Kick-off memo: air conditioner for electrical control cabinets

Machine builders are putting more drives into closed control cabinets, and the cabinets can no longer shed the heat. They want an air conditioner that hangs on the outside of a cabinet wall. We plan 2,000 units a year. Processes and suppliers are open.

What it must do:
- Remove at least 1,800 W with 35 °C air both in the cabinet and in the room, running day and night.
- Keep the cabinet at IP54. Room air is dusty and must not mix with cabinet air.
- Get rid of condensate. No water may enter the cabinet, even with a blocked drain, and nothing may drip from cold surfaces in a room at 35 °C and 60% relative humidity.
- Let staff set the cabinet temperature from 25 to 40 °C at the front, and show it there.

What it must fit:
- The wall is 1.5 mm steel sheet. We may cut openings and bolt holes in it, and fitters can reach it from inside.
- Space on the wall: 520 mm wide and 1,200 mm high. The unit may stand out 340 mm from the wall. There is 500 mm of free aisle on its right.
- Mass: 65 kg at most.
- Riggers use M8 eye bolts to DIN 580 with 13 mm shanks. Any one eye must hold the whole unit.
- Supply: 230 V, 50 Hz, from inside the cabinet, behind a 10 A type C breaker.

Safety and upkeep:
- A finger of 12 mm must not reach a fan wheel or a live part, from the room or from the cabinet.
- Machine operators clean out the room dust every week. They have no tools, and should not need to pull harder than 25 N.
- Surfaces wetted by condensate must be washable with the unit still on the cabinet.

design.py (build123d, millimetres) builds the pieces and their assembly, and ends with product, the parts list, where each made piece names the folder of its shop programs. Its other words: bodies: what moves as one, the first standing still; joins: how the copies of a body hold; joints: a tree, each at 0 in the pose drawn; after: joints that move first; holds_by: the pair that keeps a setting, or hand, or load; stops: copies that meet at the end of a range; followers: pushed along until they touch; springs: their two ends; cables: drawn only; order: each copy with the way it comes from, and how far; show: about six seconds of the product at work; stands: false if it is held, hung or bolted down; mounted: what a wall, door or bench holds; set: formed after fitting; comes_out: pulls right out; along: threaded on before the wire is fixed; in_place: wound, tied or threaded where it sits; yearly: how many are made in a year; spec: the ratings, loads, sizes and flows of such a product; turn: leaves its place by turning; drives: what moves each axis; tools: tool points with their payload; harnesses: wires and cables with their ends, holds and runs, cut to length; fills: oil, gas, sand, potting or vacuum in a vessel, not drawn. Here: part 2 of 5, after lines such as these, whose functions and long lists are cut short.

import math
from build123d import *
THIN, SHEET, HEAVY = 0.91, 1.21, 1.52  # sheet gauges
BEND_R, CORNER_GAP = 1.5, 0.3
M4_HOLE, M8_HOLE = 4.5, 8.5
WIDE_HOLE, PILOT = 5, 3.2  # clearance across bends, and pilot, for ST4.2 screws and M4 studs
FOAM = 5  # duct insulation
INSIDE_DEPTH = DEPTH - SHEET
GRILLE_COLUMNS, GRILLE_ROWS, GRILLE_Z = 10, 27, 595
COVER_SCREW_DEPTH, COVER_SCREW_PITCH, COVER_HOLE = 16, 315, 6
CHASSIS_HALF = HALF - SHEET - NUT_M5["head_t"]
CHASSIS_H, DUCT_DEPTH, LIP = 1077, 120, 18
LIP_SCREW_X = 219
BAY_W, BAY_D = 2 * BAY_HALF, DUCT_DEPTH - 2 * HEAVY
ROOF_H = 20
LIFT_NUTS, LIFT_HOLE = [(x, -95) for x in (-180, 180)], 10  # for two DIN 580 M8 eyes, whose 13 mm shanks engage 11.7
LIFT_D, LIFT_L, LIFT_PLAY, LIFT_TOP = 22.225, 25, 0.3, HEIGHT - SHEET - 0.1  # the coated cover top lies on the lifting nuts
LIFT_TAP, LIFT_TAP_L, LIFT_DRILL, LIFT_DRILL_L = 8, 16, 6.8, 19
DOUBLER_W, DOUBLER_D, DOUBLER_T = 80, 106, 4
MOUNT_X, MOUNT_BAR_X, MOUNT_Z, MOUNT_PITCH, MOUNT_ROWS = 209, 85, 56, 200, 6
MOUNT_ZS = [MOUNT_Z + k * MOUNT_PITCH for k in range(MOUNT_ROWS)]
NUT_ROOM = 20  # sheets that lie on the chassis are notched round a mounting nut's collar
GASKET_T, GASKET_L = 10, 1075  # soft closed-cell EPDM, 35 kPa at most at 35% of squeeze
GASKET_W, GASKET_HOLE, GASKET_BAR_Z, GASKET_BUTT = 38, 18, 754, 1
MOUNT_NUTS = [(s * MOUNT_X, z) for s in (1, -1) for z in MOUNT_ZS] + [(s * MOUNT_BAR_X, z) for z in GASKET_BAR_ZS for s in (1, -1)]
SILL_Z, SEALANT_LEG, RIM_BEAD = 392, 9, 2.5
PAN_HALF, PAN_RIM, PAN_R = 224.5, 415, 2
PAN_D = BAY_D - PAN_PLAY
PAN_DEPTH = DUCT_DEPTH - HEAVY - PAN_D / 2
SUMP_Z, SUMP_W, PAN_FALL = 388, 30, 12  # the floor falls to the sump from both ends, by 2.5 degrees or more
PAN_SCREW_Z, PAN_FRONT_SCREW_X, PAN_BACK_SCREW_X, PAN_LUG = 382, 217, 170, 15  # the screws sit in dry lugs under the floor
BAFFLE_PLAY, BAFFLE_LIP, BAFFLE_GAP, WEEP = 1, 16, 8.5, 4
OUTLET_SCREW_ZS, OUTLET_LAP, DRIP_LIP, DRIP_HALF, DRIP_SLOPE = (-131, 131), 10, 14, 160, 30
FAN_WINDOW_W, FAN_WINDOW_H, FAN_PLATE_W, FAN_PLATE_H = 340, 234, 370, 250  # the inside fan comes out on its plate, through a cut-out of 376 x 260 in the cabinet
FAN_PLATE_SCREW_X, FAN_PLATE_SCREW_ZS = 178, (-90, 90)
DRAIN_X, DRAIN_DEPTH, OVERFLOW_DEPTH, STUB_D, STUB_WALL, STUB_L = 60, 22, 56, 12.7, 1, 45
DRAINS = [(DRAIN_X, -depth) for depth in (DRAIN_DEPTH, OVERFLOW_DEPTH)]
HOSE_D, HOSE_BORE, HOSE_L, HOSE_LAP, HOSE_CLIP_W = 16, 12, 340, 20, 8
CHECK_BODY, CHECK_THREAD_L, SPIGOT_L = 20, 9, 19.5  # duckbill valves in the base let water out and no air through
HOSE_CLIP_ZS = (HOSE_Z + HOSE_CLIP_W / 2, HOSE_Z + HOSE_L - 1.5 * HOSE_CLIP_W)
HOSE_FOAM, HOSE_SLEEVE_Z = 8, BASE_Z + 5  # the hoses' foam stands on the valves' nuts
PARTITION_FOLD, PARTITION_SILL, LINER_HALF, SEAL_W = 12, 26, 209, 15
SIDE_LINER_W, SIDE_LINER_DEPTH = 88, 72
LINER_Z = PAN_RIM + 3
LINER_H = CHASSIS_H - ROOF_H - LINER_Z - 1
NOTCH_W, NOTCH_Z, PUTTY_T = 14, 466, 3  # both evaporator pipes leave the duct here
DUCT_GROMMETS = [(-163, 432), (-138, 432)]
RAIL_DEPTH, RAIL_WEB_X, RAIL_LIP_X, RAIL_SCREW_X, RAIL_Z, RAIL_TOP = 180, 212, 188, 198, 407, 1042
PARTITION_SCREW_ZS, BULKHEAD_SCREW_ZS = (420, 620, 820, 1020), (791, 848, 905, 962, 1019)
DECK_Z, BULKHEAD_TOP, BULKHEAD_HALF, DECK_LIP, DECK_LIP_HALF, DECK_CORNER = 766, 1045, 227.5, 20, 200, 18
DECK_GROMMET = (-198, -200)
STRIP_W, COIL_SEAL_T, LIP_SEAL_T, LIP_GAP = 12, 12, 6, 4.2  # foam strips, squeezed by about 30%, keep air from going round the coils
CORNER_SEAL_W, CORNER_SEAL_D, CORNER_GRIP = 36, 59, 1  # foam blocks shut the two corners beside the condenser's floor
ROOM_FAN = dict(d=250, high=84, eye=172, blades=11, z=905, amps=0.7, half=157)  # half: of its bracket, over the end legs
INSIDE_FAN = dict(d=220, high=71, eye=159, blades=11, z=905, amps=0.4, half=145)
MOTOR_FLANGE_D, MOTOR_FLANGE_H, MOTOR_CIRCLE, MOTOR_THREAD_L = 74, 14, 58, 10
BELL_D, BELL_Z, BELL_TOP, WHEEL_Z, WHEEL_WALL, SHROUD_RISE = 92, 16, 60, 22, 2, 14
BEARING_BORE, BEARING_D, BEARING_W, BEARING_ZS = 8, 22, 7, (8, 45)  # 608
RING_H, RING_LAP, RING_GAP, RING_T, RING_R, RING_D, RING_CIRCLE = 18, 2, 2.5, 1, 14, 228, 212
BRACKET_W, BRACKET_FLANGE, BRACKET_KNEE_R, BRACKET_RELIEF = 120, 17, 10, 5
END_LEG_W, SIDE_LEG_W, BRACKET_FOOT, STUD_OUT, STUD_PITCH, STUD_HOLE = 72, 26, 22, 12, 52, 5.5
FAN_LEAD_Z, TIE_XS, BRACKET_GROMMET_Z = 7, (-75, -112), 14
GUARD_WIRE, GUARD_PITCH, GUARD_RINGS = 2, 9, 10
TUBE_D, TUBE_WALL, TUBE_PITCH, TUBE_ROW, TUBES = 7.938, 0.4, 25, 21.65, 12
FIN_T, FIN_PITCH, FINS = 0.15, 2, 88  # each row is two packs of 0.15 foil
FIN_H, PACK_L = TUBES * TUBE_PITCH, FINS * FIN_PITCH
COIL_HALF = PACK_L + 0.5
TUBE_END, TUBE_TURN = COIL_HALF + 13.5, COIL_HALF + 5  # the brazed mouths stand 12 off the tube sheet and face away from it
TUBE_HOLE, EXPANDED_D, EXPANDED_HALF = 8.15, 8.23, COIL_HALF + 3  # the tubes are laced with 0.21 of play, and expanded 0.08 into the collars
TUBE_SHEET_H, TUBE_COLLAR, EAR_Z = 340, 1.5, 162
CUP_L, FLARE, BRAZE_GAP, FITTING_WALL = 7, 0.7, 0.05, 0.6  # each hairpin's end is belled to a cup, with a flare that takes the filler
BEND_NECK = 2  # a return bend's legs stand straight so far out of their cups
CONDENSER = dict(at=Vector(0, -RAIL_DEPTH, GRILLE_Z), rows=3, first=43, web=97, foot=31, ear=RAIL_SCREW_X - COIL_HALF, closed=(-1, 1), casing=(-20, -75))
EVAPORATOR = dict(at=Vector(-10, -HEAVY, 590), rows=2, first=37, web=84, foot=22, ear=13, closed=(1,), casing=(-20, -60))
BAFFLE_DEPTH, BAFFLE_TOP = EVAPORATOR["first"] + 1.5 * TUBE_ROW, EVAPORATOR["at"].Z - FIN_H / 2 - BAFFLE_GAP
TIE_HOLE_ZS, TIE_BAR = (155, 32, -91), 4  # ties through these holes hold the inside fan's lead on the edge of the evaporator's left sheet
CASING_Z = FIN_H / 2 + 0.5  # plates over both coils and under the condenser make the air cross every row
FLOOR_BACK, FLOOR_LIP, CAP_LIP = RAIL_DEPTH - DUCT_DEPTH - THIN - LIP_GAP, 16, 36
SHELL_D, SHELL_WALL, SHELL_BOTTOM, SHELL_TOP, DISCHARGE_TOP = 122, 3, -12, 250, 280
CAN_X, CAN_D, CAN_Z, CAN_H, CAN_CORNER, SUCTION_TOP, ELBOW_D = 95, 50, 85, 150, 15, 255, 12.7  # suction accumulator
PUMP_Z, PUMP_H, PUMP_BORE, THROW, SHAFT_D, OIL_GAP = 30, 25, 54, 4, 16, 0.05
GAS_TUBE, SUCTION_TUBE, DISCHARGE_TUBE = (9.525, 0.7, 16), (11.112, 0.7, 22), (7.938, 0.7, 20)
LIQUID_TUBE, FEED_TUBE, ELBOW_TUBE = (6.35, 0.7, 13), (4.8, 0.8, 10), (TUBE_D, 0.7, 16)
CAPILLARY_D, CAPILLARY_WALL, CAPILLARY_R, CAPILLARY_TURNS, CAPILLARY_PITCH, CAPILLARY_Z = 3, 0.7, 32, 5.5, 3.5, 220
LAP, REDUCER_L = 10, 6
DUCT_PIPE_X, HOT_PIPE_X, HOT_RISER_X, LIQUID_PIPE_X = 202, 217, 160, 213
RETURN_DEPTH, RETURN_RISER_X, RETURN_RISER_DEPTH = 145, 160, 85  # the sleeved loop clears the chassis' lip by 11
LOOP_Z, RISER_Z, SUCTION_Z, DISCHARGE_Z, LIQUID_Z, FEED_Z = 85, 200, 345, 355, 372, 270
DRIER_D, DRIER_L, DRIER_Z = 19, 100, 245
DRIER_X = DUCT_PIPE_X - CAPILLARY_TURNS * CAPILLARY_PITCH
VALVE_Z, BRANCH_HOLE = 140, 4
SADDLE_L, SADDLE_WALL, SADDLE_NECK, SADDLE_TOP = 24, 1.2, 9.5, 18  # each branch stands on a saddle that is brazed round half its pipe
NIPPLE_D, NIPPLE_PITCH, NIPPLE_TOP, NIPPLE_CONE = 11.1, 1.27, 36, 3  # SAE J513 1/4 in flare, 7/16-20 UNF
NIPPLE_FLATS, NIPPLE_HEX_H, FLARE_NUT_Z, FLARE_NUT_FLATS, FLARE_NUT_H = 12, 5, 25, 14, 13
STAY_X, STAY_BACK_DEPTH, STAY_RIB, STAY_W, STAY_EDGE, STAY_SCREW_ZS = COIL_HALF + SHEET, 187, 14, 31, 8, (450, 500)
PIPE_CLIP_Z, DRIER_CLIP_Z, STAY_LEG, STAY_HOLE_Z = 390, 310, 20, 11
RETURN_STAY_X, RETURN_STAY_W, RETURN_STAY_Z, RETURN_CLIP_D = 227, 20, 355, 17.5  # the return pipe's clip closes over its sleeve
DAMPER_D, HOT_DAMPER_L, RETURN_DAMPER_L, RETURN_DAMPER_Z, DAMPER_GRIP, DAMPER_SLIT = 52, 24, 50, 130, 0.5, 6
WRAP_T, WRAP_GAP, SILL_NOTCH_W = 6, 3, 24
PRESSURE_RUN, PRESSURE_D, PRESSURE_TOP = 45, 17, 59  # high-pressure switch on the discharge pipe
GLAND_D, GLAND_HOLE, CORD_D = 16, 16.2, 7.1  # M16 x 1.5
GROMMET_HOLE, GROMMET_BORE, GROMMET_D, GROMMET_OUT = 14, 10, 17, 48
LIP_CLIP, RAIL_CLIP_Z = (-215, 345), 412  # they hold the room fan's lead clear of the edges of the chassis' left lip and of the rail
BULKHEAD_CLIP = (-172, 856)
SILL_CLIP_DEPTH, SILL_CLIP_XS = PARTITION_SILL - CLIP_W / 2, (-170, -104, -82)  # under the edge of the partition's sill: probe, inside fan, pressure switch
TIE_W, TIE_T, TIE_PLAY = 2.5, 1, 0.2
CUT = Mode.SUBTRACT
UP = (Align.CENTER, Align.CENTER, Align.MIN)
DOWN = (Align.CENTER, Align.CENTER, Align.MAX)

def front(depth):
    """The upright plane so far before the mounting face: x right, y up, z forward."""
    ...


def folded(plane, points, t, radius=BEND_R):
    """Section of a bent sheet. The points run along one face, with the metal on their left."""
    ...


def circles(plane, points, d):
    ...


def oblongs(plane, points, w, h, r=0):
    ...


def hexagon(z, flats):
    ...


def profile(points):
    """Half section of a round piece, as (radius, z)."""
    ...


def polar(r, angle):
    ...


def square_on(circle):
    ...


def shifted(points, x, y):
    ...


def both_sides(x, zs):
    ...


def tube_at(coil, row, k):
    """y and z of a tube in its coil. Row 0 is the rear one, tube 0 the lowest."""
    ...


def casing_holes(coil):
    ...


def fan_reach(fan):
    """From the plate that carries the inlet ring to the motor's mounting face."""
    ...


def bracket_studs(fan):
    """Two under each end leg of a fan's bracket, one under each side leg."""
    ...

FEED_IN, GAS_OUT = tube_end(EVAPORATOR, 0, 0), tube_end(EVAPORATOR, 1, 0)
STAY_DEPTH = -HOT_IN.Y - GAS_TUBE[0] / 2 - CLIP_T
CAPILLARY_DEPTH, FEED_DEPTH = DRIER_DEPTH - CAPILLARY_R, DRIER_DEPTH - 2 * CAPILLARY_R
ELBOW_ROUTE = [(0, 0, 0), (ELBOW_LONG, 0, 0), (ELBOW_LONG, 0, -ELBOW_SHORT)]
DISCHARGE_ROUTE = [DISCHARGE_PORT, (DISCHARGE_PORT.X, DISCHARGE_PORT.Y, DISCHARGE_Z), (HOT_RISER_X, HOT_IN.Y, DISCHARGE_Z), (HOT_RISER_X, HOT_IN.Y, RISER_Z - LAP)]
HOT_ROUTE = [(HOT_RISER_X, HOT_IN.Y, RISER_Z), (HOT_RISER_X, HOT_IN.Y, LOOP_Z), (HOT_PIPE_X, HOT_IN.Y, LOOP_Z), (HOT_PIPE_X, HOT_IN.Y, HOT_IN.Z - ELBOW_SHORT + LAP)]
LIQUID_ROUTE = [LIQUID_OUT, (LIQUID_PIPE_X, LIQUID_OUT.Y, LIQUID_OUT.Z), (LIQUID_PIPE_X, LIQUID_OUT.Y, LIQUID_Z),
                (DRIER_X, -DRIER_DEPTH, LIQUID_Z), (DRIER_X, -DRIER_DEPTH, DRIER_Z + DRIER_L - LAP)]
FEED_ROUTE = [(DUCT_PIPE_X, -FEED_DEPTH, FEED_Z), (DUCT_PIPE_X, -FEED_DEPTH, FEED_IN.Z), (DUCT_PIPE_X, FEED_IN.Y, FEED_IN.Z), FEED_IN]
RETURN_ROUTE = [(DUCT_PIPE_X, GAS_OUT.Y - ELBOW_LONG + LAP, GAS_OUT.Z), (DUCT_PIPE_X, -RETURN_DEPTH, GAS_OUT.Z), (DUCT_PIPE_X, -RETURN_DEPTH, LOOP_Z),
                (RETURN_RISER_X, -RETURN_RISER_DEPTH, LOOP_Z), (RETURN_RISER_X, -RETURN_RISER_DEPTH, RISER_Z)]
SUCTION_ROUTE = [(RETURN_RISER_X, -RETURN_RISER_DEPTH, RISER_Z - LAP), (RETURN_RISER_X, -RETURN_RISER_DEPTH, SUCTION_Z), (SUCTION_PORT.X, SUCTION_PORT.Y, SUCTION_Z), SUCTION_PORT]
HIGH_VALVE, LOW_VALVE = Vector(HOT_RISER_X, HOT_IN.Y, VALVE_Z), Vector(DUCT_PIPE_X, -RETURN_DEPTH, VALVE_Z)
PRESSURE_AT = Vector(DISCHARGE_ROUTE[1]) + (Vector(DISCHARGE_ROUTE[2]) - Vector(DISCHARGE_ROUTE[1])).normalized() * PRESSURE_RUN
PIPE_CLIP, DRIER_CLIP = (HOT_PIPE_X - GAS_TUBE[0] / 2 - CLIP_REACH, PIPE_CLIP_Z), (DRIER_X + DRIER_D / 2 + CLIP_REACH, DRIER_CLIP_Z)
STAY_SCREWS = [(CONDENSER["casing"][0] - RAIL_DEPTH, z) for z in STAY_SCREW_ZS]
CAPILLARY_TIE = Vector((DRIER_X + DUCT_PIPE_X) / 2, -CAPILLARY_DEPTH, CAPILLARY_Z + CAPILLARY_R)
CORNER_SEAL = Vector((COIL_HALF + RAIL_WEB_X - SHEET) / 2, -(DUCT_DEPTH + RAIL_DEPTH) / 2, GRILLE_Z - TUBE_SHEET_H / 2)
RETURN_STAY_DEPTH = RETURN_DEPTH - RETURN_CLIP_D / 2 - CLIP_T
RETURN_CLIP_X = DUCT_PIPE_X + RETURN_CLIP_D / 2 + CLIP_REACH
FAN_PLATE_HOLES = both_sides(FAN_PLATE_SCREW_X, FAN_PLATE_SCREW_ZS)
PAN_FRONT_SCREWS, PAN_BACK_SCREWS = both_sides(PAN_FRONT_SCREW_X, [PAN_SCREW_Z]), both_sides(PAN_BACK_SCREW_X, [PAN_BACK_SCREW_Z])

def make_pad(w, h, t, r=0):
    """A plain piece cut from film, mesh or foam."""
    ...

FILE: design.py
def make_tray(w, d, h, t, lip=0):
    """A floor on z = 0 with four walls that nearly meet at the corners; the two along x may end in an outward lip."""
    x, y, relief = w / 2, d / 2, BEND_R + 1.5 * t
    walls = [(-y, h), (-y, 0), (y, 0), (y, h)]
    if lip:
        walls = [(-y - lip, h - t), (-y, h - t), (-y, 0), (y, 0), (y, h - t), (y + lip, h - t)]
    with BuildPart() as tray:
        extrude(folded(Plane.XZ.offset(relief - y), [(-x, h), (-x, 0), (x, 0), (x, h)], t), d - 2 * relief)
        extrude(folded(Plane.YZ.offset(relief - x), walls, t), w - 2 * relief)
        above, short = Plane.XY.offset(relief), 2 * (t + CORNER_GAP)
        extrude(oblongs(above, [(s * (x - t / 2), 0) for s in (-1, 1)], t, d - short), h - relief)
        extrude(oblongs(above, [(0, s * (y - t / 2)) for s in (-1, 1)], w - short, t), h - relief * (2 if lip else 1))
    return tray.part


def make_duct_roof():
    """z = 0 on its top."""
    with BuildPart() as roof:
        mirror(make_tray(BAY_W, BAY_D, ROOF_H, HEAVY), about=Plane.XY)
        extrude(circles(Plane.XY, shifted(LIFT_NUTS, 0, DUCT_DEPTH / 2), LIFT_D + 2 * LIFT_PLAY), -HEAVY, mode=CUT)
        extrude(circles(front(-BAY_D / 2), [(x, z - CHASSIS_H) for x, z in MOUNT_NUTS if z == MOUNT_ZS[-1]], NUT_ROOM), HEAVY, mode=CUT)
    return roof.part


def make_lifting_doubler():
    """It lies under the roof, and spreads a lifting nut's pull to the roof's walls; z = 0 on its top."""
    with BuildPart() as doubler:
        extrude(oblongs(Plane.XY, [(0, -DUCT_DEPTH / 2)], DOUBLER_W, DOUBLER_D, 5), -DOUBLER_T)
        extrude(circles(Plane.XY, [(0, LIFT_NUTS[0][1])], LIFT_D + LIFT_PLAY), -DOUBLER_T, mode=CUT)
    return doubler.part


def make_lifting_nut():
    """A boss with a blind thread, which keeps the duct shut; z = 0 on its top."""
    r = LIFT_DRILL / 2
    with BuildPart() as boss:
        Cylinder(LIFT_D / 2, LIFT_L, align=DOWN)
        revolve(profile([(0, 0), (r, 0), (r, -LIFT_DRILL_L), (0, -LIFT_DRILL_L - 0.6 * r)]), Axis.Z, mode=CUT)
        Cylinder(LIFT_TAP / 2, LIFT_TAP_L, align=DOWN, mode=CUT)
    return boss.part


PAN_FLOOR = [(-PAN_HALF, SUMP_Z + PAN_FALL), (DRAIN_X - SUMP_W / 2, SUMP_Z), (DRAIN_X + SUMP_W / 2, SUMP_Z), (PAN_HALF, SUMP_Z + PAN_FALL)]
PAN_SECTION = [(-PAN_HALF, PAN_RIM), *PAN_FLOOR, (PAN_HALF, PAN_RIM)]


def make_drain_pan():
    """The duct's floor with the pan's two ends, creased to a sump."""
    with BuildPart() as pan:
        extrude(folded(front(PAN_DEPTH), PAN_SECTION, HEAVY, PAN_R), PAN_D / 2 - HEAVY, both=True)
        extrude(circles(Plane.XY.offset(SUMP_Z), DRAINS, STUB_D + 0.1), HEAVY, mode=CUT)
    return pan.part


def make_pan_wall(screws):
    """A long wall of the pan, with a lug for each screw; y = 0 on its rear face."""
    with BuildPart() as wall:
        with BuildSketch(front(0)):
            Polygon(*PAN_SECTION, align=None)
            with Locations(*shifted(screws, 0, -PAN_LUG / 2)):
                Rectangle(PAN_LUG, PAN_RIM - screws[0][1], align=(Align.CENTER, Align.MIN))
            with Locations(*screws):
                Circle(PILOT / 2, mode=CUT)
        extrude(amount=HEAVY)
    return wall.part


def make_pan_front():
    return make_pan_wall(PAN_FRONT_SCREWS)


def make_pan_back():
    return make_pan_wall(PAN_BACK_SCREWS)


def make_pan_baffle():
    """It stands in the pan and keeps the air from passing under the evaporator. Water passes behind its legs and through a weep over the sump."""
    half, relief, back = COIL_HALF - BAFFLE_PLAY, PAN_R + 2 * HEAVY, PAN_D / 2 - PAN_DEPTH - HEAVY - WEEP
    plan = shifted([(-half, back), (-half, -BAFFLE_DEPTH), (half, -BAFFLE_DEPTH), (half, back)], EVAPORATOR["at"].X, 0)
    lip = [(BAFFLE_LIP - BAFFLE_DEPTH, BAFFLE_TOP), (-BAFFLE_DEPTH, BAFFLE_TOP), (-BAFFLE_DEPTH, BAFFLE_TOP - relief)]
    with BuildPart() as baffle:
        extrude(folded(Plane.XY.offset(SUMP_Z), plan, HEAVY, PAN_R), BAFFLE_TOP - relief - SUMP_Z, dir=(0, 0, 1))
        extrude(folded(Plane.YZ.offset(EVAPORATOR["at"].X), lip, HEAVY, PAN_R), half - relief, both=True)
        with BuildSketch(front(0)):  # its lower edge follows the floor
            Polygon(*shifted(PAN_FLOOR, 0, HEAVY)[::-1], (-PAN_HALF, PAN_SCREW_Z), (PAN_HALF, PAN_SCREW_Z), align=None)
            with Locations((DRAIN_X, SUMP_Z + HEAVY)):
                Rectangle(SUMP_W, 2 * WEEP)
        extrude(amount=DUCT_DEPTH, mode=CUT)
    return baffle.part


def make_pan_sealant():
    """A bead from the pan's rim to the chassis; z = 0 on the rim."""
    with BuildPart() as bead:
        extrude(oblongs(Plane.XY, [(0, -DUCT_DEPTH / 2)], BAY_W, BAY_D, BEND_R), RIM_BEAD)
        extrude(oblongs(Plane.XY, [(0, -PAN_DEPTH)], 2 * (PAN_HALF - HEAVY), PAN_D - 2 * HEAVY), RIM_BEAD, mode=CUT)
        extrude(oblongs(Plane.XY, [(0, -DUCT_DEPTH)], 2 * (CHASSIS_HALF - LIP), LIP), RIM_BEAD, mode=CUT)
    return bead.part


def make_roof_sealant():
    """A bead that shuts the gap and the bend relief in the roof's corner; the origin is that corner, outside the roof."""
    with BuildPart() as bead:
        with BuildSketch():
            Polygon((0, -BEND_R), (-BEND_R, 0), (-SEALANT_LEG, 0), (0, -SEALANT_LEG), align=None)
        extrude(amount=ROOF_H)
        with Locations((-BAY_W / 2, -BAY_D / 2)):
            add(make_tray(BAY_W, BAY_D, ROOF_H, HEAVY), mode=CUT)
    return bead.part


def make_seam_sealant():
    """A bead in the groove between the chassis' bend and the partition; the origin is the middle of the partition's edge."""
    r = BEND_R + HEAVY
    with BuildPart() as bead:
        with BuildSketch():
            Rectangle(0.8 * r, 0.8 * r, align=Align.MAX)
            with Locations((-r, -r)):
                Circle(r, mode=CUT)
        extrude(amount=(CHASSIS_H - SILL_Z) / 2, both=True)
    return bead.part


def make_sleeve(d, bore, length):
    with BuildPart() as sleeve:
        Cylinder(d / 2, length, align=UP)
        Cylinder(bore / 2, length, align=UP, mode=CUT)
    return sleeve.part


def make_drain_stub():
    return make_sleeve(STUB_D, STUB_D - 2 * STUB_WALL, STUB_L)


def make_drain_valve():
    """A bulkhead fitting with a spigot for 12 mm hose at each end; z = 0 under the base. Its rubber bill is left out."""
    r, bore, body, top = STUB_D / 2, STUB_D / 2 - STUB_WALL, GLAND_D / 2, CHECK_BODY + HOSE_LAP
    with BuildPart() as valve:
        add(make_nut(STUB_D, 22, -3))
        revolve(profile([(bore, -SPIGOT_L), (r - 0.5, -SPIGOT_L), (r, 3 - SPIGOT_L), (r, 0), (body, 0), (body, CHECK_THREAD_L), (body - 1, CHECK_THREAD_L), (body - 1, CHECK_BODY),
                         (r, CHECK_BODY), (r, top - 3), (r - 0.5, top), (bore, top)]), Axis.Z)
    return valve.part


def make_hose_clip():
    with BuildPart() as clip:
        Cylinder(HOSE_D / 2 + 0.8, HOSE_CLIP_W, align=UP)
        with PolarLocations(HOSE_D / 2 + 3, 2, -115, 100):  # ears for the pliers
            Box(6, 0.8, HOSE_CLIP_W, align=UP)
        Cylinder(HOSE_D / 2, HOSE_CLIP_W, align=UP, mode=CUT)
    return clip.part


def make_drain_hose_sleeve():
    """Slit foam from the valve's nut to the pan's liner, with the dents that the hose's two clips press into it; z = 0 at its foot."""
    with BuildPart() as sleeve:
        add(make_sleeve(HOSE_D + 2 * HOSE_FOAM, HOSE_D, SUMP_Z - FOAM - HOSE_SLEEVE_Z))
        with Locations(*[(0, 0, z - HOSE_SLEEVE_Z) for z in HOSE_CLIP_ZS]):
            add(make_hose_clip(), mode=CUT)
    return sleeve.part


def make_partition():
    """The wall between the two air loops; y = 0 on the chassis lips, z = 0 at its lower edge."""
    h = CHASSIS_H - SILL_Z
    with BuildPart() as wall:
        extrude(folded(Plane.YZ, [(-PARTITION_SILL, 0), (0, 0), (0, h), (-PARTITION_FOLD, h)], THIN), CHASSIS_HALF, both=True)
        extrude(oblongs(front(0), [(DUCT_PIPE_X, 0)], NOTCH_W, 2 * (NOTCH_Z - SILL_Z)), PARTITION_SILL, mode=CUT)
        extrude(oblongs(Plane.XY, [(DUCT_PIPE_X, DUCT_DEPTH - RETURN_DEPTH)], SILL_NOTCH_W, SILL_NOTCH_W, 3), THIN, mode=CUT)  # room for the return pipe's sleeve
        extrude(circles(Plane.XY, [(x, -SILL_CLIP_DEPTH) for x in SILL_CLIP_XS], PILOT), THIN, mode=CUT)
        extrude(circles(front(0), shifted(both_sides(LIP_SCREW_X, PARTITION_SCREW_ZS), 0, -SILL_Z), WIDE_HOLE), THIN, mode=CUT)
        extrude(circles(front(0), shifted(DUCT_GROMMETS, 0, -SILL_Z), GROMMET_HOLE), THIN, mode=CUT)
    return wall.part


def make_partition_liner():
    with BuildPart() as liner:
        extrude(oblongs(Plane.XY, [(0, LINER_H / 2)], 2 * LINER_HALF, LINER_H), FOAM)
        extrude(oblongs(Plane.XY, [(DUCT_PIPE_X, 0)], 2 * NOTCH_W, 2 * (NOTCH_Z - LINER_Z + FOAM)), FOAM, mode=CUT)
        extrude(circles(Plane.XY, shifted(DUCT_GROMMETS, 0, -LINER_Z), GROMMET_D + 2), FOAM, mode=CUT)
    return liner.part


def make_side_liner():
    return make_pad(SIDE_LINER_W, LINER_H, FOAM)


def make_pan_liner():
    with BuildPart() as liner:
        extrude(folded(front(PAN_DEPTH), PAN_FLOOR[::-1], FOAM, 2 * FOAM), PAN_D / 2 - 2 * HEAVY, both=True)
        extrude(circles(Plane.XY.offset(SUMP_Z), DRAINS, HOSE_D + 2), -FOAM, mode=CUT)
    return liner.part


def make_duct_seal():
    return make_pad(2 * (CHASSIS_HALF - LIP), SEAL_W, HEAVY)  # 2 mm tape, as the partition presses it to the lips' thickness


def make_coil_seal():
    return make_pad(2 * PACK_L, STRIP_W, COIL_SEAL_T)


def make_deck_seal():
    return make_pad(2 * DECK_LIP_HALF, STRIP_W, LIP_SEAL_T)


def make_floor_seal():
    return make_pad(2 * PACK_L, STRIP_W, LIP_SEAL_T)


def make_left_corner_seal():
    return make_pad(CORNER_SEAL_W, CORNER_SEAL_D, COIL_SEAL_T)


def make_right_corner_seal():
    """A notch closes round the sleeves of the evaporator's two pipes."""
    rear, fore = RETURN_DEPTH - GAS_TUBE[0] / 2 - FOAM + CORNER_GRIP, FEED_DEPTH + FEED_TUBE[0] / 2 + FOAM - CORNER_GRIP
    left = DUCT_PIPE_X - FEED_TUBE[0] / 2 - FOAM + CORNER_GRIP / 2
    with BuildPart() as seal:
        add(make_left_corner_seal())
        extrude(oblongs(Plane.XY, [(left + CORNER_SEAL_W / 2 - CORNER_SEAL.X, -(rear + fore) / 2 - CORNER_SEAL.Y)], CORNER_SEAL_W, fore - rear, 6), COIL_SEAL_T, mode=CUT)
    return seal.part


def make_pipe_putty():
    """Fills the partition's notch above the pan; z = 0 on the pan's rim."""
    h = NOTCH_Z - PAN_RIM
    with BuildPart() as putty:
        extrude(oblongs(front(0), [(0, h / 2)], NOTCH_W, h), THIN)
        for plane in (front(THIN), front(-PUTTY_T)):
            extrude(oblongs(plane, [(-1, h / 2 + 1)], NOTCH_W + 3, h + 2), PUTTY_T)
        for z, d in ((GAS_OUT.Z, GAS_TUBE[0]), (FEED_IN.Z, FEED_TUBE[0])):
            extrude(circles(front(0), [(0, z - PAN_RIM)], d), FOAM, both=True, mode=CUT)
    return putty.part


def make_gasket_side():
    """It lies centred on a row of bolts."""
    with BuildPart() as strip:
        add(make_pad(GASKET_W, GASKET_L, GASKET_T))
        extrude(circles(Plane.XY, [(0, GASKET_L / 2 - z) for z in MOUNT_ZS], GASKET_HOLE), GASKET_T, mode=CUT)
    return strip.part


def make_gasket_bar():
    """Its ends press into the side strips."""
    with BuildPart() as bar:
        add(make_pad(2 * (MOUNT_X + GASKET_BUTT) - GASKET_W, GASKET_W, GASKET_T))
        extrude(circles(Plane.XY, both_sides(MOUNT_BAR_X, [0]), GASKET_HOLE), GASKET_T, mode=CUT)
    return bar.part


# ---------------------------------------------------------------- room air side
def make_right_rail():
    """A Z section that walls the room fan's suction side and carries condenser and bulkhead; z = 0 at its foot."""
    seat = DUCT_DEPTH + THIN + SHEET
    lip_zs = (RAIL_CLIP_Z, GRILLE_Z - EAR_Z, GRILLE_Z + EAR_Z, *BULKHEAD_SCREW_ZS)
    with BuildPart() as rail:
        extrude(folded(Plane.XY, [(RAIL_LIP_X, -RAIL_DEPTH), (RAIL_WEB_X, -RAIL_DEPTH), (RAIL_WEB_X, -seat), (CHASSIS_HALF, -seat)], SHEET), RAIL_TOP - RAIL_Z)
        extrude(circles(front(seat), [(LIP_SCREW_X, z - RAIL_Z) for z in PARTITION_SCREW_ZS], WIDE_HOLE), -SHEET, mode=CUT)
        extrude(circles(front(RAIL_DEPTH), [(RAIL_SCREW_X, z - RAIL_Z) for z in lip_zs], PILOT), -SHEET, mode=CUT)
    return rail.part


def make_left_rail():
    with BuildPart() as rail:
        mirror(make_right_rail(), about=Plane.YZ)
    return rail.part


def make_bulkhead():
    """Lid over the suction side, fan plate, and deck over the condenser; the origin is on the fan's axis, on the rails."""
    top, deck = BULKHEAD_TOP - ROOM_FAN["z"], DECK_Z - ROOM_FAN["z"]
    rear, nose = RAIL_DEPTH - DUCT_DEPTH - 1.5, RAIL_DEPTH + LIP_GAP + HEAVY - INSIDE_DEPTH
    with BuildPart() as bulkhead:
        extrude(folded(Plane.YZ, [(nose, deck - DECK_LIP), (nose, deck), (0, deck), (0, top), (rear, top)], HEAVY), BULKHEAD_HALF, both=True)
        with BuildSketch():  # the deck's corners follow the cover's chamfers
            Polygon((DECK_LIP_HALF, nose - 3), (BULKHEAD_HALF, nose - 3), (BULKHEAD_HALF, nose + 3 + DECK_CORNER), (BULKHEAD_HALF - DECK_CORNER, nose + 3), (DECK_LIP_HALF, nose + 3), align=None)
            mirror(about=Plane.YZ)
        extrude(amount=deck - DECK_LIP, mode=CUT)
        screws = shifted(both_sides(RAIL_SCREW_X, BULKHEAD_SCREW_ZS), 0, -ROOM_FAN["z"])
        for points, d in (([(0, 0)], ring_mouth(ROOM_FAN)), (bracket_studs(ROOM_FAN) + square_on(RING_CIRCLE), 4), (screws, WIDE_HOLE), ([(BULKHEAD_CLIP[0], BULKHEAD_CLIP[1] - ROOM_FAN["z"])], PILOT)):
            extrude(circles(front(0), points, d), HEAVY, mode=CUT)
        extrude(circles(Plane.XY.offset(deck), shifted([DECK_GROMMET], 0, RAIL_DEPTH), GROMMET_HOLE), HEAVY, mode=CUT)
    return bulkhead.part


# ---------------------------------------------------------------- fans
def ring_mouth(fan):
    return fan["eye"] - 2 * RING_GAP + 2 * RING_R


def hat(plane, half, high):
    """Section of a fan bracket through two opposite legs and their feet."""
    x, foot = half - HEAVY, half + BRACKET_FOOT
    return folded(plane, [(foot, high), (x, high), (x, 0), (-x, 0), (-x, high), (-foot, high)], HEAVY)


def make_fan_bracket(fan):
    """A channel that bridges the wheel; z = 0 on the motor's mounting face. Its flanges run out into four side legs, stiff along it; two end legs are stiff across it."""
    half, z = fan["half"], fan_reach(fan)
    length = 2 * (half - BRACKET_RELIEF)
    with BuildPart() as bracket:
        extrude(hat(Plane.YZ, BRACKET_W / 2, z), length / 2, both=True)
        extrude(oblongs(Plane.XZ, [(0, BRACKET_FLANGE + z / 2)], length - 2 * SIDE_LEG_W, z, BRACKET_KNEE_R), BRACKET_W, both=True, mode=CUT)  # room for the wheel
        extrude(hat(Plane.XZ, half, z), END_LEG_W / 2, both=True)
        extrude(circles(Plane.XY, square_on(MOTOR_CIRCLE), M4_HOLE), -HEAVY, mode=CUT)
        extrude(circles(Plane.XY.offset(z), bracket_studs(fan), STUD_HOLE), -HEAVY, mode=CUT)
        extrude(oblongs(Plane.XY, [(u, v) for u in TIE_XS for v in (-4, 4)], 6, 3), -HEAVY, mode=CUT)  # bridges for the lead's ties
        extrude(circles(Plane.YZ.offset(-half), [(0, BRACKET_GROMMET_Z)], GROMMET_HOLE), HEAVY, mode=CUT)
    return bracket.part


def make_room_fan_bracket():
    return make_fan_bracket(ROOM_FAN)


def make_inside_fan_bracket():
    return make_fan_bracket(INSIDE_FAN)


def make_inside_fan_plate():
    """It carries guard, inlet ring and bracket, and is screwed to the back of the chassis."""
    with BuildPart() as plate:
        extrude(oblongs(Plane.XY, [(0, 0)], FAN_PLATE_W, FAN_PLATE_H, 5), HEAVY)
        for points, d in (([(0, 0)], ring_mouth(INSIDE_FAN)), (bracket_studs(INSIDE_FAN), 4), (square_on(RING_CIRCLE), M4_HOLE), (FAN_PLATE_HOLES, WIDE_HOLE)):
            extrude(circles(Plane.XY, points, d), HEAVY, mode=CUT)
    return plate.part


def make_fan_motor():
    """Flange, bearing tube and wound stator."""
    seat, low, high = BEARING_D / 2, BEARING_ZS[0] + BEARING_W, BEARING_ZS[1]
    core = BELL_D / 2 - 9.5
    with BuildPart() as motor:
        revolve(profile([(0, 0), (MOTOR_FLANGE_D / 2, 0), (MOTOR_FLANGE_D / 2, MOTOR_FLANGE_H), (seat + 4, MOTOR_FLANGE_H), (seat + 4, BELL_Z + 4), (core, BELL_Z + 4), (core, high + BEARING_W),
                         (seat, high + BEARING_W), (seat, high), (seat - 1.5, high), (seat - 1.5, low), (seat, low), (seat, 3), (0, 3)]), Axis.Z)
        extrude(circles(Plane.XY, square_on(MOTOR_CIRCLE), 4), MOTOR_THREAD_L, mode=CUT)
    return motor.part


def make_fan_bearing():
    return make_sleeve(BEARING_D, BEARING_BORE, BEARING_W)


def make_fan_wheel(fan):
    """Rotor bell and shaft, back plate, blades and shroud. It turns anticlockwise about z."""
    r, eye, top, bell = fan["d"] / 2, fan["eye"] / 2, fan["high"], BELL_D / 2
    rim, neck = top - SHROUD_RISE, top - 4
    with BuildPart() as wheel:
        with BuildSketch(Plane.XY.offset(WHEEL_Z)):
            with BuildLine(mode=Mode.PRIVATE):
                blade = RadiusArc(polar(eye - 8, 0), polar(r - 2, -40), r)
            with PolarLocations(0, fan["blades"]):
                SlotArc(blade, WHEEL_WALL)
        extrude(amount=neck - WHEEL_Z)
        for wall, mode in ((SHROUD_RISE, CUT), (WHEEL_WALL, Mode.ADD)):  # the blades are trimmed to the shroud, which then closes them
            with BuildSketch(Plane.XZ) as shroud:
                Polygon((r, rim), (r, rim + wall), (eye + WHEEL_WALL, min(rim + 6 + wall, top + 1)), (eye + WHEEL_WALL, top + 2 * (mode == CUT)), (eye, top), (eye, rim + 6), align=None)
                fillet(shroud.vertices().sort_by_distance((eye, rim + 6, 0))[0], 4)
            revolve(axis=Axis.Z, mode=mode)
        shaft = BEARING_BORE / 2 - 0.02
        revolve(profile([(0, BEARING_ZS[0] - 3), (shaft + 2, BEARING_ZS[0] - 3), (shaft + 2, BEARING_ZS[0] - 0.1), (shaft, BEARING_ZS[0] - 0.1), (shaft, BEARING_ZS[1] + BEARING_W + 0.1),
                         (shaft + 2, BEARING_ZS[1] + BEARING_W + 0.1), (shaft + 2, BELL_TOP - 4), (bell - 9, BELL_TOP - 4), (bell - 9, BELL_Z), (bell, BELL_Z), (bell, WHEEL_Z), (r, WHEEL_Z),
                         (r, WHEEL_Z + WHEEL_WALL), (bell, WHEEL_Z + WHEEL_WALL), (bell, BELL_TOP - 5), (bell - 5, BELL_TOP), (0, BELL_TOP)]), Axis.Z)
    return wheel.part


def make_inlet_ring(fan):
    """A bell mouth that reaches into the wheel's eye; z = 0 on the plate."""
    throat = fan["eye"] / 2 - RING_GAP
    with BuildPart() as ring:
        with BuildSketch(Plane.XZ) as section:
            Polygon((throat - RING_T, 0), (RING_D / 2, 0), (RING_D / 2, RING_T), (throat, RING_T), (throat, RING_H), (throat - RING_T, RING_H), align=None)
            fillet(section.vertices().sort_by_distance((throat, RING_T, 0))[0], RING_R)
            fillet(section.vertices().sort_by_distance((throat - RING_T, 0, 0))[0], RING_R + RING_T)
        revolve(axis=Axis.Z)
        extrude(circles(Plane.XY, square_on(RING_CIRCLE), M4_HOLE), RING_T, mode=CUT)
    return ring.part


def make_finger_guard():
    """Wire rings welded on four spokes that end in eyes."""
    wire = GUARD_WIRE / 2
    with BuildPart() as guard:
        extrude(circles(Plane.XY, square_on(RING_CIRCLE), M4_HOLE + 2 * GUARD_WIRE + 1), GUARD_WIRE)
        with BuildSketch():
            with PolarLocations(0, 2, 45, 180):
                Rectangle(RING_CIRCLE, GUARD_WIRE)
        extrude(amount=GUARD_WIRE)
        extrude(circles(Plane.XY, square_on(RING_CIRCLE), M4_HOLE), GUARD_WIRE, mode=CUT)
        revolve(circles(Plane.XZ, [(GUARD_PITCH * (k + 1), GUARD_WIRE + wire / 2) for k in range(GUARD_RINGS)], GUARD_WIRE), Axis.Z)
    return guard.part


# ---------------------------------------------------------------- coils and pipes
def make_fin_pack():
    """One row of fins stacked along z. Each fin's collars reach the next fin and set the pitch."""
    holes = [(0, tube_at(CONDENSER, 0, k)[1]) for k in range(TUBES)]
    length = PACK_L - FIN_PITCH + FIN_T
    with BuildPart() as pack:
        extrude(circles(Plane.XY, holes, TUBE_HOLE + 2 * FIN_T), length)
        with Locations(*[(0, 0, k * FIN_PITCH) for k in range(FINS)]):
            Box(TUBE_ROW, FIN_H, FIN_T, align=UP)
        extrude(circles(Plane.XY, holes, TUBE_HOLE), length, mode=CUT)
    return pack.part


def make_u_tube(leg, wall, turn):
    """Two legs, a tube pitch apart, and the half turn that joins them at z = turn and points away from z = 0."""
    r = TUBE_PITCH / 2
    with BuildPart() as straight:
        revolve(profile(leg), Axis.Z)
    with BuildPart() as tube:
        with BuildSketch(Plane.XY.offset(turn)):
            with Locations((-math.copysign(r, turn), 0)):
                Circle(TUBE_D / 2)
                Circle(TUBE_D / 2 - wall, mode=CUT)
        revolve(axis=Axis((0, 0, turn), (0, 1, 0)), revolution_arc=180)
        with Locations((-r, 0), (r, 0)):
            add(straight.part)
    return tube.part


def make_hairpin(expanded=True):
    """z = 0 at its mouths. Once it is laced, its legs are expanded into fins and tube sheets, and their ends belled and flared, which thins the wall."""
    leg, tube, cup = TUBE_END + TUBE_TURN, TUBE_D / 2, TUBE_D / 2 + BRAZE_GAP
    metal = tube ** 2 - (tube - TUBE_WALL) ** 2
    bullet = math.sqrt((EXPANDED_D / 2) ** 2 - metal)
    opened = [(cup + FLARE, 0), (cup, -FLARE), (cup, -CUP_L), (bullet, EXPANDED_HALF - TUBE_END), (bullet, -EXPANDED_HALF - TUBE_END)]
    bore = (opened if expanded else [(tube - TUBE_WALL, 0)]) + [(tube - TUBE_WALL, -leg)]
    return make_u_tube(bore + [(math.sqrt(r ** 2 + metal), z) for r, z in reversed(bore)], TUBE_WALL, -leg)


def make_return_bend():
    """Its plain legs stand in the hairpins' cups, whose mouths lie on z = 0."""
    tube, bore = TUBE_D / 2, TUBE_D / 2 - FITTING_WALL
    return make_u_tube([(bore, -CUP_L), (tube, -CUP_L), (tube, BEND_NECK), (bore, BEND_NECK)], FITTING_WALL, BEND_NECK)


def make_reducer(d):
    """Its spigot stands in a hairpin's cup, whose mouth lies on z = 0; its socket takes a pipe of outside d."""
    tube, small, wall = TUBE_D / 2, d / 2 + BRAZE_GAP, FITTING_WALL
    with BuildPart() as reducer:
        revolve(profile([(tube - wall, -CUP_L), (tube, -CUP_L), (tube, BEND_NECK), (small + wall, 2 * BEND_NECK), (small + wall, REDUCER_L), (small, REDUCER_L),
                         (small, 0), (small - wall, 0)]), Axis.Z)
    return reducer.part


def make_tube_sheet(coil, left, ties=()):
    """x = 0 on the face toward the fins, y = 0 under the foot. Each tube lies in a drawn collar."""
    tubes = [tube_at(coil, row, k) for row in range(coil["rows"]) for k in range(TUBES)]
    with BuildPart() as sheet:
        extrude(folded(Plane.XY, [(coil["foot"], 0), (0, 0), (0, -coil["web"])], SHEET), TUBE_SHEET_H / 2, both=True)
        extrude(circles(Plane.YZ, tubes, TUBE_HOLE + SHEET), SHEET + TUBE_COLLAR)
        extrude(circles(Plane.YZ, tubes, TUBE_HOLE), SHEET + TUBE_COLLAR, mode=CUT)
        extrude(circles(front(0), [(coil["ear"], -EAR_Z), (coil["ear"], EAR_Z)], WIDE_HOLE), SHEET, mode=CUT)
        extrude(circles(Plane.YZ, casing_holes(coil), WIDE_HOLE), SHEET, mode=CUT)
        for z in ties:
            extrude(circles(Plane.YZ, [(TIE_BAR + WIDE_HOLE / 2 - coil["web"], z)], WIDE_HOLE), SHEET, mode=CUT)
        if left:
            mirror(about=Plane.YZ, mode=Mode.REPLACE)
    return sheet.part


def make_condenser_left_sheet():
    return make_tube_sheet(CONDENSER, left=True)


def make_condenser_right_sheet():
    with BuildPart() as sheet:
        add(make_tube_sheet(CONDENSER, left=False))
        extrude(circles(Plane.YZ, shifted(STAY_SCREWS, RAIL_DEPTH, -GRILLE_Z), PILOT), SHEET, mode=CUT)
    return sheet.part


def make_evaporator_left_sheet():
    at = EVAPORATOR["at"]
    nuts = [(COIL_HALF - MOUNT_X - at.X, z - at.Z) for z in MOUNT_ZS if abs(z - at.Z) < TUBE_SHEET_H / 2]
    with BuildPart() as sheet:
        add(make_tube_sheet(EVAPORATOR, left=True, ties=TIE_HOLE_ZS))
        extrude(oblongs(front(0), nuts, NUT_ROOM, NUT_ROOM), SHEET, mode=CUT)
    return sheet.part


def make_evaporator_right_sheet():
    with BuildPart() as sheet:
        add(make_tube_sheet(EVAPORATOR, left=False))
        points = [(FAN_PLATE_SCREW_X - EVAPORATOR["at"].X - COIL_HALF, z) for z in OUTLET_SCREW_ZS]
        extrude(circles(front(0), points, COVER_HOLE), SHEET, mode=CUT)  # room for the outlet grille's screws
    return sheet.part


def make_casing(coil, side, back):
    """A channel that is screwed between the tube sheets, below (side -1) or above (1); z = 0 on the face toward the fins, y = 0 under the sheets' feet."""
    nose = coil["first"] + (coil["rows"] - 0.5) * TUBE_ROW
    edge = side * (TUBE_SHEET_H / 2 - CASING_Z)
    with BuildPart() as casing:
        extrude(folded(front(-back), [(-COIL_HALF, edge), (-COIL_HALF, 0), (COIL_HALF, 0), (COIL_HALF, edge)][::side], SHEET), back + math.floor(nose), dir=(0, -1, 0))
        extrude(circles(Plane.YZ, [(y, side * (EAR_Z - CASING_Z)) for y in coil["casing"]], PILOT), COIL_HALF, both=True, mode=CUT)
    return casing.part


def make_condenser_floor():
    """It reaches back to the partition."""
    relief = BEND_R + 2 * SHEET
    with BuildPart() as floor:
        add(make_casing(CONDENSER, -1, FLOOR_BACK - relief))
        extrude(folded(Plane.YZ, [(FLOOR_BACK - relief, -SHEET), (FLOOR_BACK, -SHEET), (FLOOR_BACK, FLOOR_LIP)], SHEET), COIL_HALF - relief, both=True)
    return floor.part


def make_condenser_cap():
    """Its lip rises behind the bulkhead."""
    relief, back = BEND_R + 2 * SHEET, LIP_GAP + SHEET
    with BuildPart() as cap:
        add(make_casing(CONDENSER, 1, back - relief))
        extrude(folded(Plane.YZ, [(back - relief, 0), (back, 0), (back, CAP_LIP)], SHEET), COIL_HALF - relief, both=True)
    return cap.part


def make_evaporator_cap():
    return make_casing(EVAPORATOR, 1, -CORNER_GAP)


def make_pipe(route, tube, port=None, out=(0, -1, 0), hole=BRANCH_HOLE):
    """A bent tube whose origin is the route's first point; port: where one wall is drilled for a valve or switch."""
    d, wall, radius = tube
    corners = [Vector(p) - Vector(route[0]) for p in route]
    with BuildPart() as pipe:
        with BuildLine():
            FilletPolyline(*corners, radius=radius)
        with BuildSketch(Plane(corners[0], z_dir=corners[1])):
            Circle(d / 2)
            Circle(d / 2 - wall, mode=CUT)
        sweep()
        if port is not None:
            extrude(circles(Plane(port - Vector(route[0]), z_dir=out), [(0, 0)], hole), d, mode=CUT)
    return pipe.part


def make_discharge_pipe():
    return make_pipe(DISCHARGE_ROUTE, DISCHARGE_TUBE, PRESSURE_AT, (0, 0, 1))


def make_hot_gas_pipe():
    return make_pipe(HOT_ROUTE, GAS_TUBE, HIGH_VALVE)


def make_coil_elbow():
    return make_pipe(ELBOW_ROUTE, ELBOW_TUBE)

def make_liquid_pipe():
    return make_pipe(LIQUID_ROUTE, LIQUID_TUBE)


def make_feed_pipe():
    return make_pipe(FEED_ROUTE, FEED_TUBE)


def make_return_pipe():
    return make_pipe(RETURN_ROUTE, GAS_TUBE, LOW_VALVE)


def make_suction_pipe():
    return make_pipe(SUCTION_ROUTE, SUCTION_TUBE)


def make_capillary():
    """Wound about x. One leg rises into the drier, the other into the feed pipe."""
    turns = [k / 4 for k in range(round(4 * CAPILLARY_TURNS) + 1)]
    coil = [Vector(CAPILLARY_PITCH * n, *polar(CAPILLARY_R, 180 + 360 * n)) for n in turns]
    inlet, outlet = coil[0] + Vector(0, 0, DRIER_Z + LAP - CAPILLARY_Z), coil[-1] + Vector(0, 0, FEED_Z + LAP - CAPILLARY_Z)
    with BuildPart() as capillary:
        with BuildLine():
            Line(inlet, coil[0])
            for k in range(0, len(coil) - 1, 2):
                ThreePointArc(*coil[k:k + 3])
            Line(coil[-1], outlet)
        with BuildSketch(Plane(inlet, z_dir=(0, 0, -1))):
            Circle(CAPILLARY_D / 2)
            Circle(CAPILLARY_D / 2 - CAPILLARY_WALL, mode=CUT)
        sweep()
    return capillary.part


def make_drier():
    """A spun copper shell, outlet down; its sieve and screens are left out."""
    r, low, high, wall = DRIER_D / 2, CAPILLARY_D / 2 + BRAZE_GAP, LIQUID_TUBE[0] / 2 + BRAZE_GAP, 0.8
    with BuildPart() as drier:
        revolve(profile([(low, 0), (low + wall, 0), (low + wall, LAP), (r, 2 * LAP), (r, DRIER_L - 2 * LAP), (high + wall, DRIER_L - LAP), (high + wall, DRIER_L), (high, DRIER_L),
                         (high, DRIER_L - LAP), (high - wall, DRIER_L - LAP), (r - wall, DRIER_L - 2 * LAP), (r - wall, 2 * LAP), (low - 0.6, LAP), (low, LAP)]), Axis.Z)
    return drier.part


def make_saddle(d):
    """Half a sleeve on a pipe of outside d, with a neck along z. The pipe runs along y through the origin."""
    seat = d + 2 * BRAZE_GAP
    with BuildPart() as saddle:
        extrude(circles(Plane.XZ, [(0, 0)], seat + 2 * SADDLE_WALL), SADDLE_L / 2, both=True)
        split(bisect_by=Plane.XY)
        Cylinder(SADDLE_NECK / 2, SADDLE_TOP, align=UP)
        extrude(circles(Plane.XZ, [(0, 0)], seat), SADDLE_L / 2, both=True, mode=CUT)
        Hole(BRANCH_HOLE / 2)
    return saddle.part


def make_flare_port(d):
    """A saddle with a hexagon and a male flare; z = 0 on the axis of its pipe."""
    with BuildPart() as port:
        add(make_saddle(d))
        extrude(circles(Plane.XY.offset(SADDLE_TOP), [(0, 0)], NIPPLE_D), NIPPLE_TOP - SADDLE_TOP)
        chamfer(port.edges().group_by(Axis.Z)[-1], NIPPLE_CONE)
        extrude(hexagon(SADDLE_TOP, NIPPLE_FLATS), NIPPLE_HEX_H)
        Hole(BRANCH_HOLE / 2)
    return port.part


def make_service_valve():
    """An access valve with its cap on; its core is left out."""
    with BuildPart() as valve:
        add(make_flare_port(GAS_TUBE[0]))
        extrude(hexagon(FLARE_NUT_Z, FLARE_NUT_FLATS), FLARE_NUT_H)
    return valve.part


def make_switch_saddle():
    return make_flare_port(DISCHARGE_TUBE[0])


def make_pressure_switch():
    """A sealed cartridge on a female flare, which seals on its saddle's cone; z = 0 on the axis of the pipe."""
    r, nipple, bore, foot = PRESSURE_D / 2, NIPPLE_D / 2, BRANCH_HOLE / 2, FLARE_NUT_Z + FLARE_NUT_H
    with BuildPart() as switch:
        extrude(hexagon(FLARE_NUT_Z, FLARE_NUT_FLATS), FLARE_NUT_H)
        revolve(profile([(0, foot), (r, foot), (r, foot + 8), (r - 1, foot + 9), (r - 1, PRESSURE_TOP), (0, PRESSURE_TOP)]), Axis.Z)
        revolve(profile([(0, FLARE_NUT_Z), (nipple, FLARE_NUT_Z), (nipple, NIPPLE_TOP - NIPPLE_CONE), (bore, NIPPLE_TOP - NIPPLE_CONE + nipple - bore), (bore, foot + 2), (0, foot + 2)]),
                Axis.Z, mode=CUT)
    return switch.part


def make_capillary_tie():
    """A cable tie round the coil's top turns, which run along y. Its barbed foot snaps into the pipe stay."""
    span, back = (math.floor(CAPILLARY_TURNS) - 1) * CAPILLARY_PITCH, Plane.YZ.offset(STAY_X - CAPILLARY_TIE.X)
    with BuildPart() as tie:
        with BuildSketch(Plane.XZ):
            SlotCenterToCenter(span, CAPILLARY_D + 2 * TIE_T)
            SlotCenterToCenter(span, CAPILLARY_D, mode=CUT)
        extrude(amount=TIE_W / 2, both=True)
        extrude(oblongs(back.offset(SHEET), [(0, 0)], 8, 8, 1), CAPILLARY_TIE.X - STAY_X - SHEET - (span + CAPILLARY_D + TIE_T) / 2)
        extrude(circles(back, [(0, 0)], WIDE_HOLE), SHEET)
        extrude(circles(back, [(0, 0)], WIDE_HOLE + 1.2), -4, taper=20)
    return tie.part


def make_pipe_stay():
    """A channel that hangs from the condenser's right sheet. Its front flange takes the clips of hot gas pipe and drier, its foot the capillary's tie."""
    foot, top, relief = CAPILLARY_TIE.Z - STAY_EDGE, STAY_SCREW_ZS[1] + STAY_EDGE, BEND_R + 2 * SHEET
    plan = shifted([(STAY_RIB, -STAY_BACK_DEPTH), (0, -STAY_BACK_DEPTH), (0, -STAY_DEPTH), (STAY_W, -STAY_DEPTH)], STAY_X, 0)
    with BuildPart() as stay:
        extrude(folded(Plane.XY.offset(foot), plan, SHEET), top - foot, dir=(0, 0, 1))
        for depth, z0, z1 in ((STAY_BACK_DEPTH, foot, foot + 2 * STAY_EDGE), (STAY_DEPTH, foot, DRIER_CLIP_Z - STAY_EDGE), (STAY_DEPTH, PIPE_CLIP_Z + STAY_EDGE, top)):
            extrude(oblongs(Plane.XY.offset(z0), [(STAY_X, -depth)], 2 * STAY_W, 2 * relief), z1 - z0, mode=CUT)
        casing_screw = (STAY_SCREWS[0][0], GRILLE_Z - EAR_Z)
        for points, d in (([*STAY_SCREWS, (CAPILLARY_TIE.Y, CAPILLARY_TIE.Z)], WIDE_HOLE), ([casing_screw], 2 * WIDE_HOLE)):
            extrude(circles(Plane.YZ.offset(STAY_X), points, d), SHEET, mode=CUT)
        extrude(circles(front(STAY_DEPTH), [PIPE_CLIP, DRIER_CLIP], PILOT), -SHEET, mode=CUT)
    return stay.part


def make_return_stay():
    """A Z whose foot lies on y = 0 and whose other leg carries a pipe clip."""
    out = RETURN_STAY_DEPTH - DUCT_DEPTH
    with BuildPart() as stay:
        extrude(folded(Plane.YZ, [(-SHEET, STAY_LEG), (-SHEET, 0), (-out, 0), (-out, -STAY_LEG)], SHEET), RETURN_STAY_W)
        extrude(circles(front(0), [(RETURN_STAY_X - LIP_SCREW_X, STAY_HOLE_Z)], WIDE_HOLE), SHEET, mode=CUT)
        extrude(circles(front(out), [(RETURN_STAY_X - RETURN_CLIP_X, -STAY_HOLE_Z)], PILOT), -SHEET, mode=CUT)
    return stay.part


def make_pipe_sleeve(route, tube, port=None):
    """Slit foam that keeps a cold pipe from sweating in the room air."""
    d, _, radius = tube
    return make_pipe(route, (d + 2 * FOAM, FOAM, radius), port, hole=SADDLE_NECK - 1)


def make_capillary_wrap():
    """Foam tape round the capillary's coil and its cold leg, in the capillary's own frame. It is thinner on the warm side, where it lies against the pipe stay."""
    end, leg = CAPILLARY_TURNS * CAPILLARY_PITCH, FEED_Z - CAPILLARY_Z
    left, right = STAY_X + SHEET - DRIER_X, end + CAPILLARY_D / 2 + FOAM
    room = CAPILLARY_D + 2 * TIE_PLAY
    with BuildPart() as wrap:
        revolve(oblongs(Plane.XY, [((left + right) / 2, CAPILLARY_R)], right - left, CAPILLARY_D + 2 * FOAM), Axis.X)
        extrude(circles(Plane.XY, [(end, CAPILLARY_R)], FEED_TUBE[0] + 2 * FOAM), leg)
        revolve(oblongs(Plane.XY, [(end / 2, CAPILLARY_R)], end + room, room), Axis.X, mode=CUT)
        extrude(circles(Plane.XY, [(0, -CAPILLARY_R), (end, CAPILLARY_R)], CAPILLARY_D), leg, mode=CUT)
        with Locations((end / 2, 0, CAPILLARY_R)):
            add(make_capillary_tie(), mode=CUT)
    return wrap.part


def make_valve_boot():
    """A foam cap that pulls off the cold service valve; z = 0 on the axis of the pipe."""
    foot, top, r = GAS_TUBE[0] / 2 + FOAM, FLARE_NUT_Z + FLARE_NUT_H, FLARE_NUT_FLATS / 2
    with BuildPart() as boot:
        revolve(profile([(r, 0), (r + FOAM, 0), (r + FOAM, top + FOAM), (0, top + FOAM), (0, top), (r, top)]), Axis.Z)
        extrude(circles(Plane.XZ, [(0, 0)], 2 * foot), SADDLE_L, both=True, mode=CUT)  # its mouth sits on the pipe's sleeve
    return boot.part


def make_pipe_damper(bore, length):
    """A block of rubber about z, pushed over its pipe by a slit on +x; the tie in its groove is left out."""
    with BuildPart() as damper:
        add(make_vessel(DAMPER_D, -length / 2, length / 2, 2))
        revolve(oblongs(Plane.XZ, [(DAMPER_D / 2, 0)], 2 * TIE_T, 2 * TIE_W), Axis.Z, mode=CUT)
        Hole(bore / 2)
        extrude(oblongs(Plane.XY, [(DAMPER_D / 2, 0)], DAMPER_D, DAMPER_SLIT), length, both=True, mode=CUT)
    return damper.part


# ---------------------------------------------------------------- compressor
def make_vessel(d, z0, z1, corner):
    with BuildPart() as vessel:
        with Locations((0, 0, z0)):
            Cylinder(d / 2, z1 - z0, align=UP)
        fillet(vessel.edges().filter_by(GeomType.CIRCLE), corner)
    return vessel.part


def accumulator_elbow(start):
    """Centre line of the pipe that leads from the shell, at x = start, up into the accumulator."""
    port = PUMP_Z + PUMP_H / 2
    with BuildLine(Plane.XZ) as elbow:
        FilletPolyline((start, port), (CAN_X, port), (CAN_X, CAN_Z + 0.7 * CAN_H), radius=2 * ELBOW_D)
    return elbow.wire()


def make_accumulator_strap():
    """With its bracket on the shell."""
    with BuildPart() as strap:
        with BuildSketch(Plane.XY.offset(CAN_Z + CAN_H / 2)):
            Rectangle(CAN_X, 20, align=(Align.MIN, Align.CENTER))
            with Locations((CAN_X, 0)):
                Circle(CAN_D / 2 + 1)
        extrude(amount=16)
    return strap.part


def make_accumulator_wrap():
    """Two layers of foam tape over the accumulator, its socket and its elbow. It stops short of the hot shell."""
    port, start, lid = PUMP_Z + PUMP_H / 2, SHELL_D / 2 + WRAP_GAP, CAN_Z + CAN_H
    with BuildPart() as wrap:
        for t, mode in ((WRAP_T, Mode.ADD), (0, CUT)):
            with Locations((CAN_X, 0)):
                add(make_vessel(CAN_D + 2 * t, CAN_Z - t, lid + t, CAN_CORNER + t), mode=mode)
            sweep(circles(Plane.YZ.offset(start), [(0, port)], ELBOW_D + 2 * t), accumulator_elbow(start), mode=mode)
            extrude(circles(Plane.XY.offset(lid), [(CAN_X, 0)], SUCTION_TUBE[0] + 2 + 2 * t), SUCTION_TOP - lid, mode=mode)
        add(make_accumulator_strap(), mode=CUT)
    return wrap.part
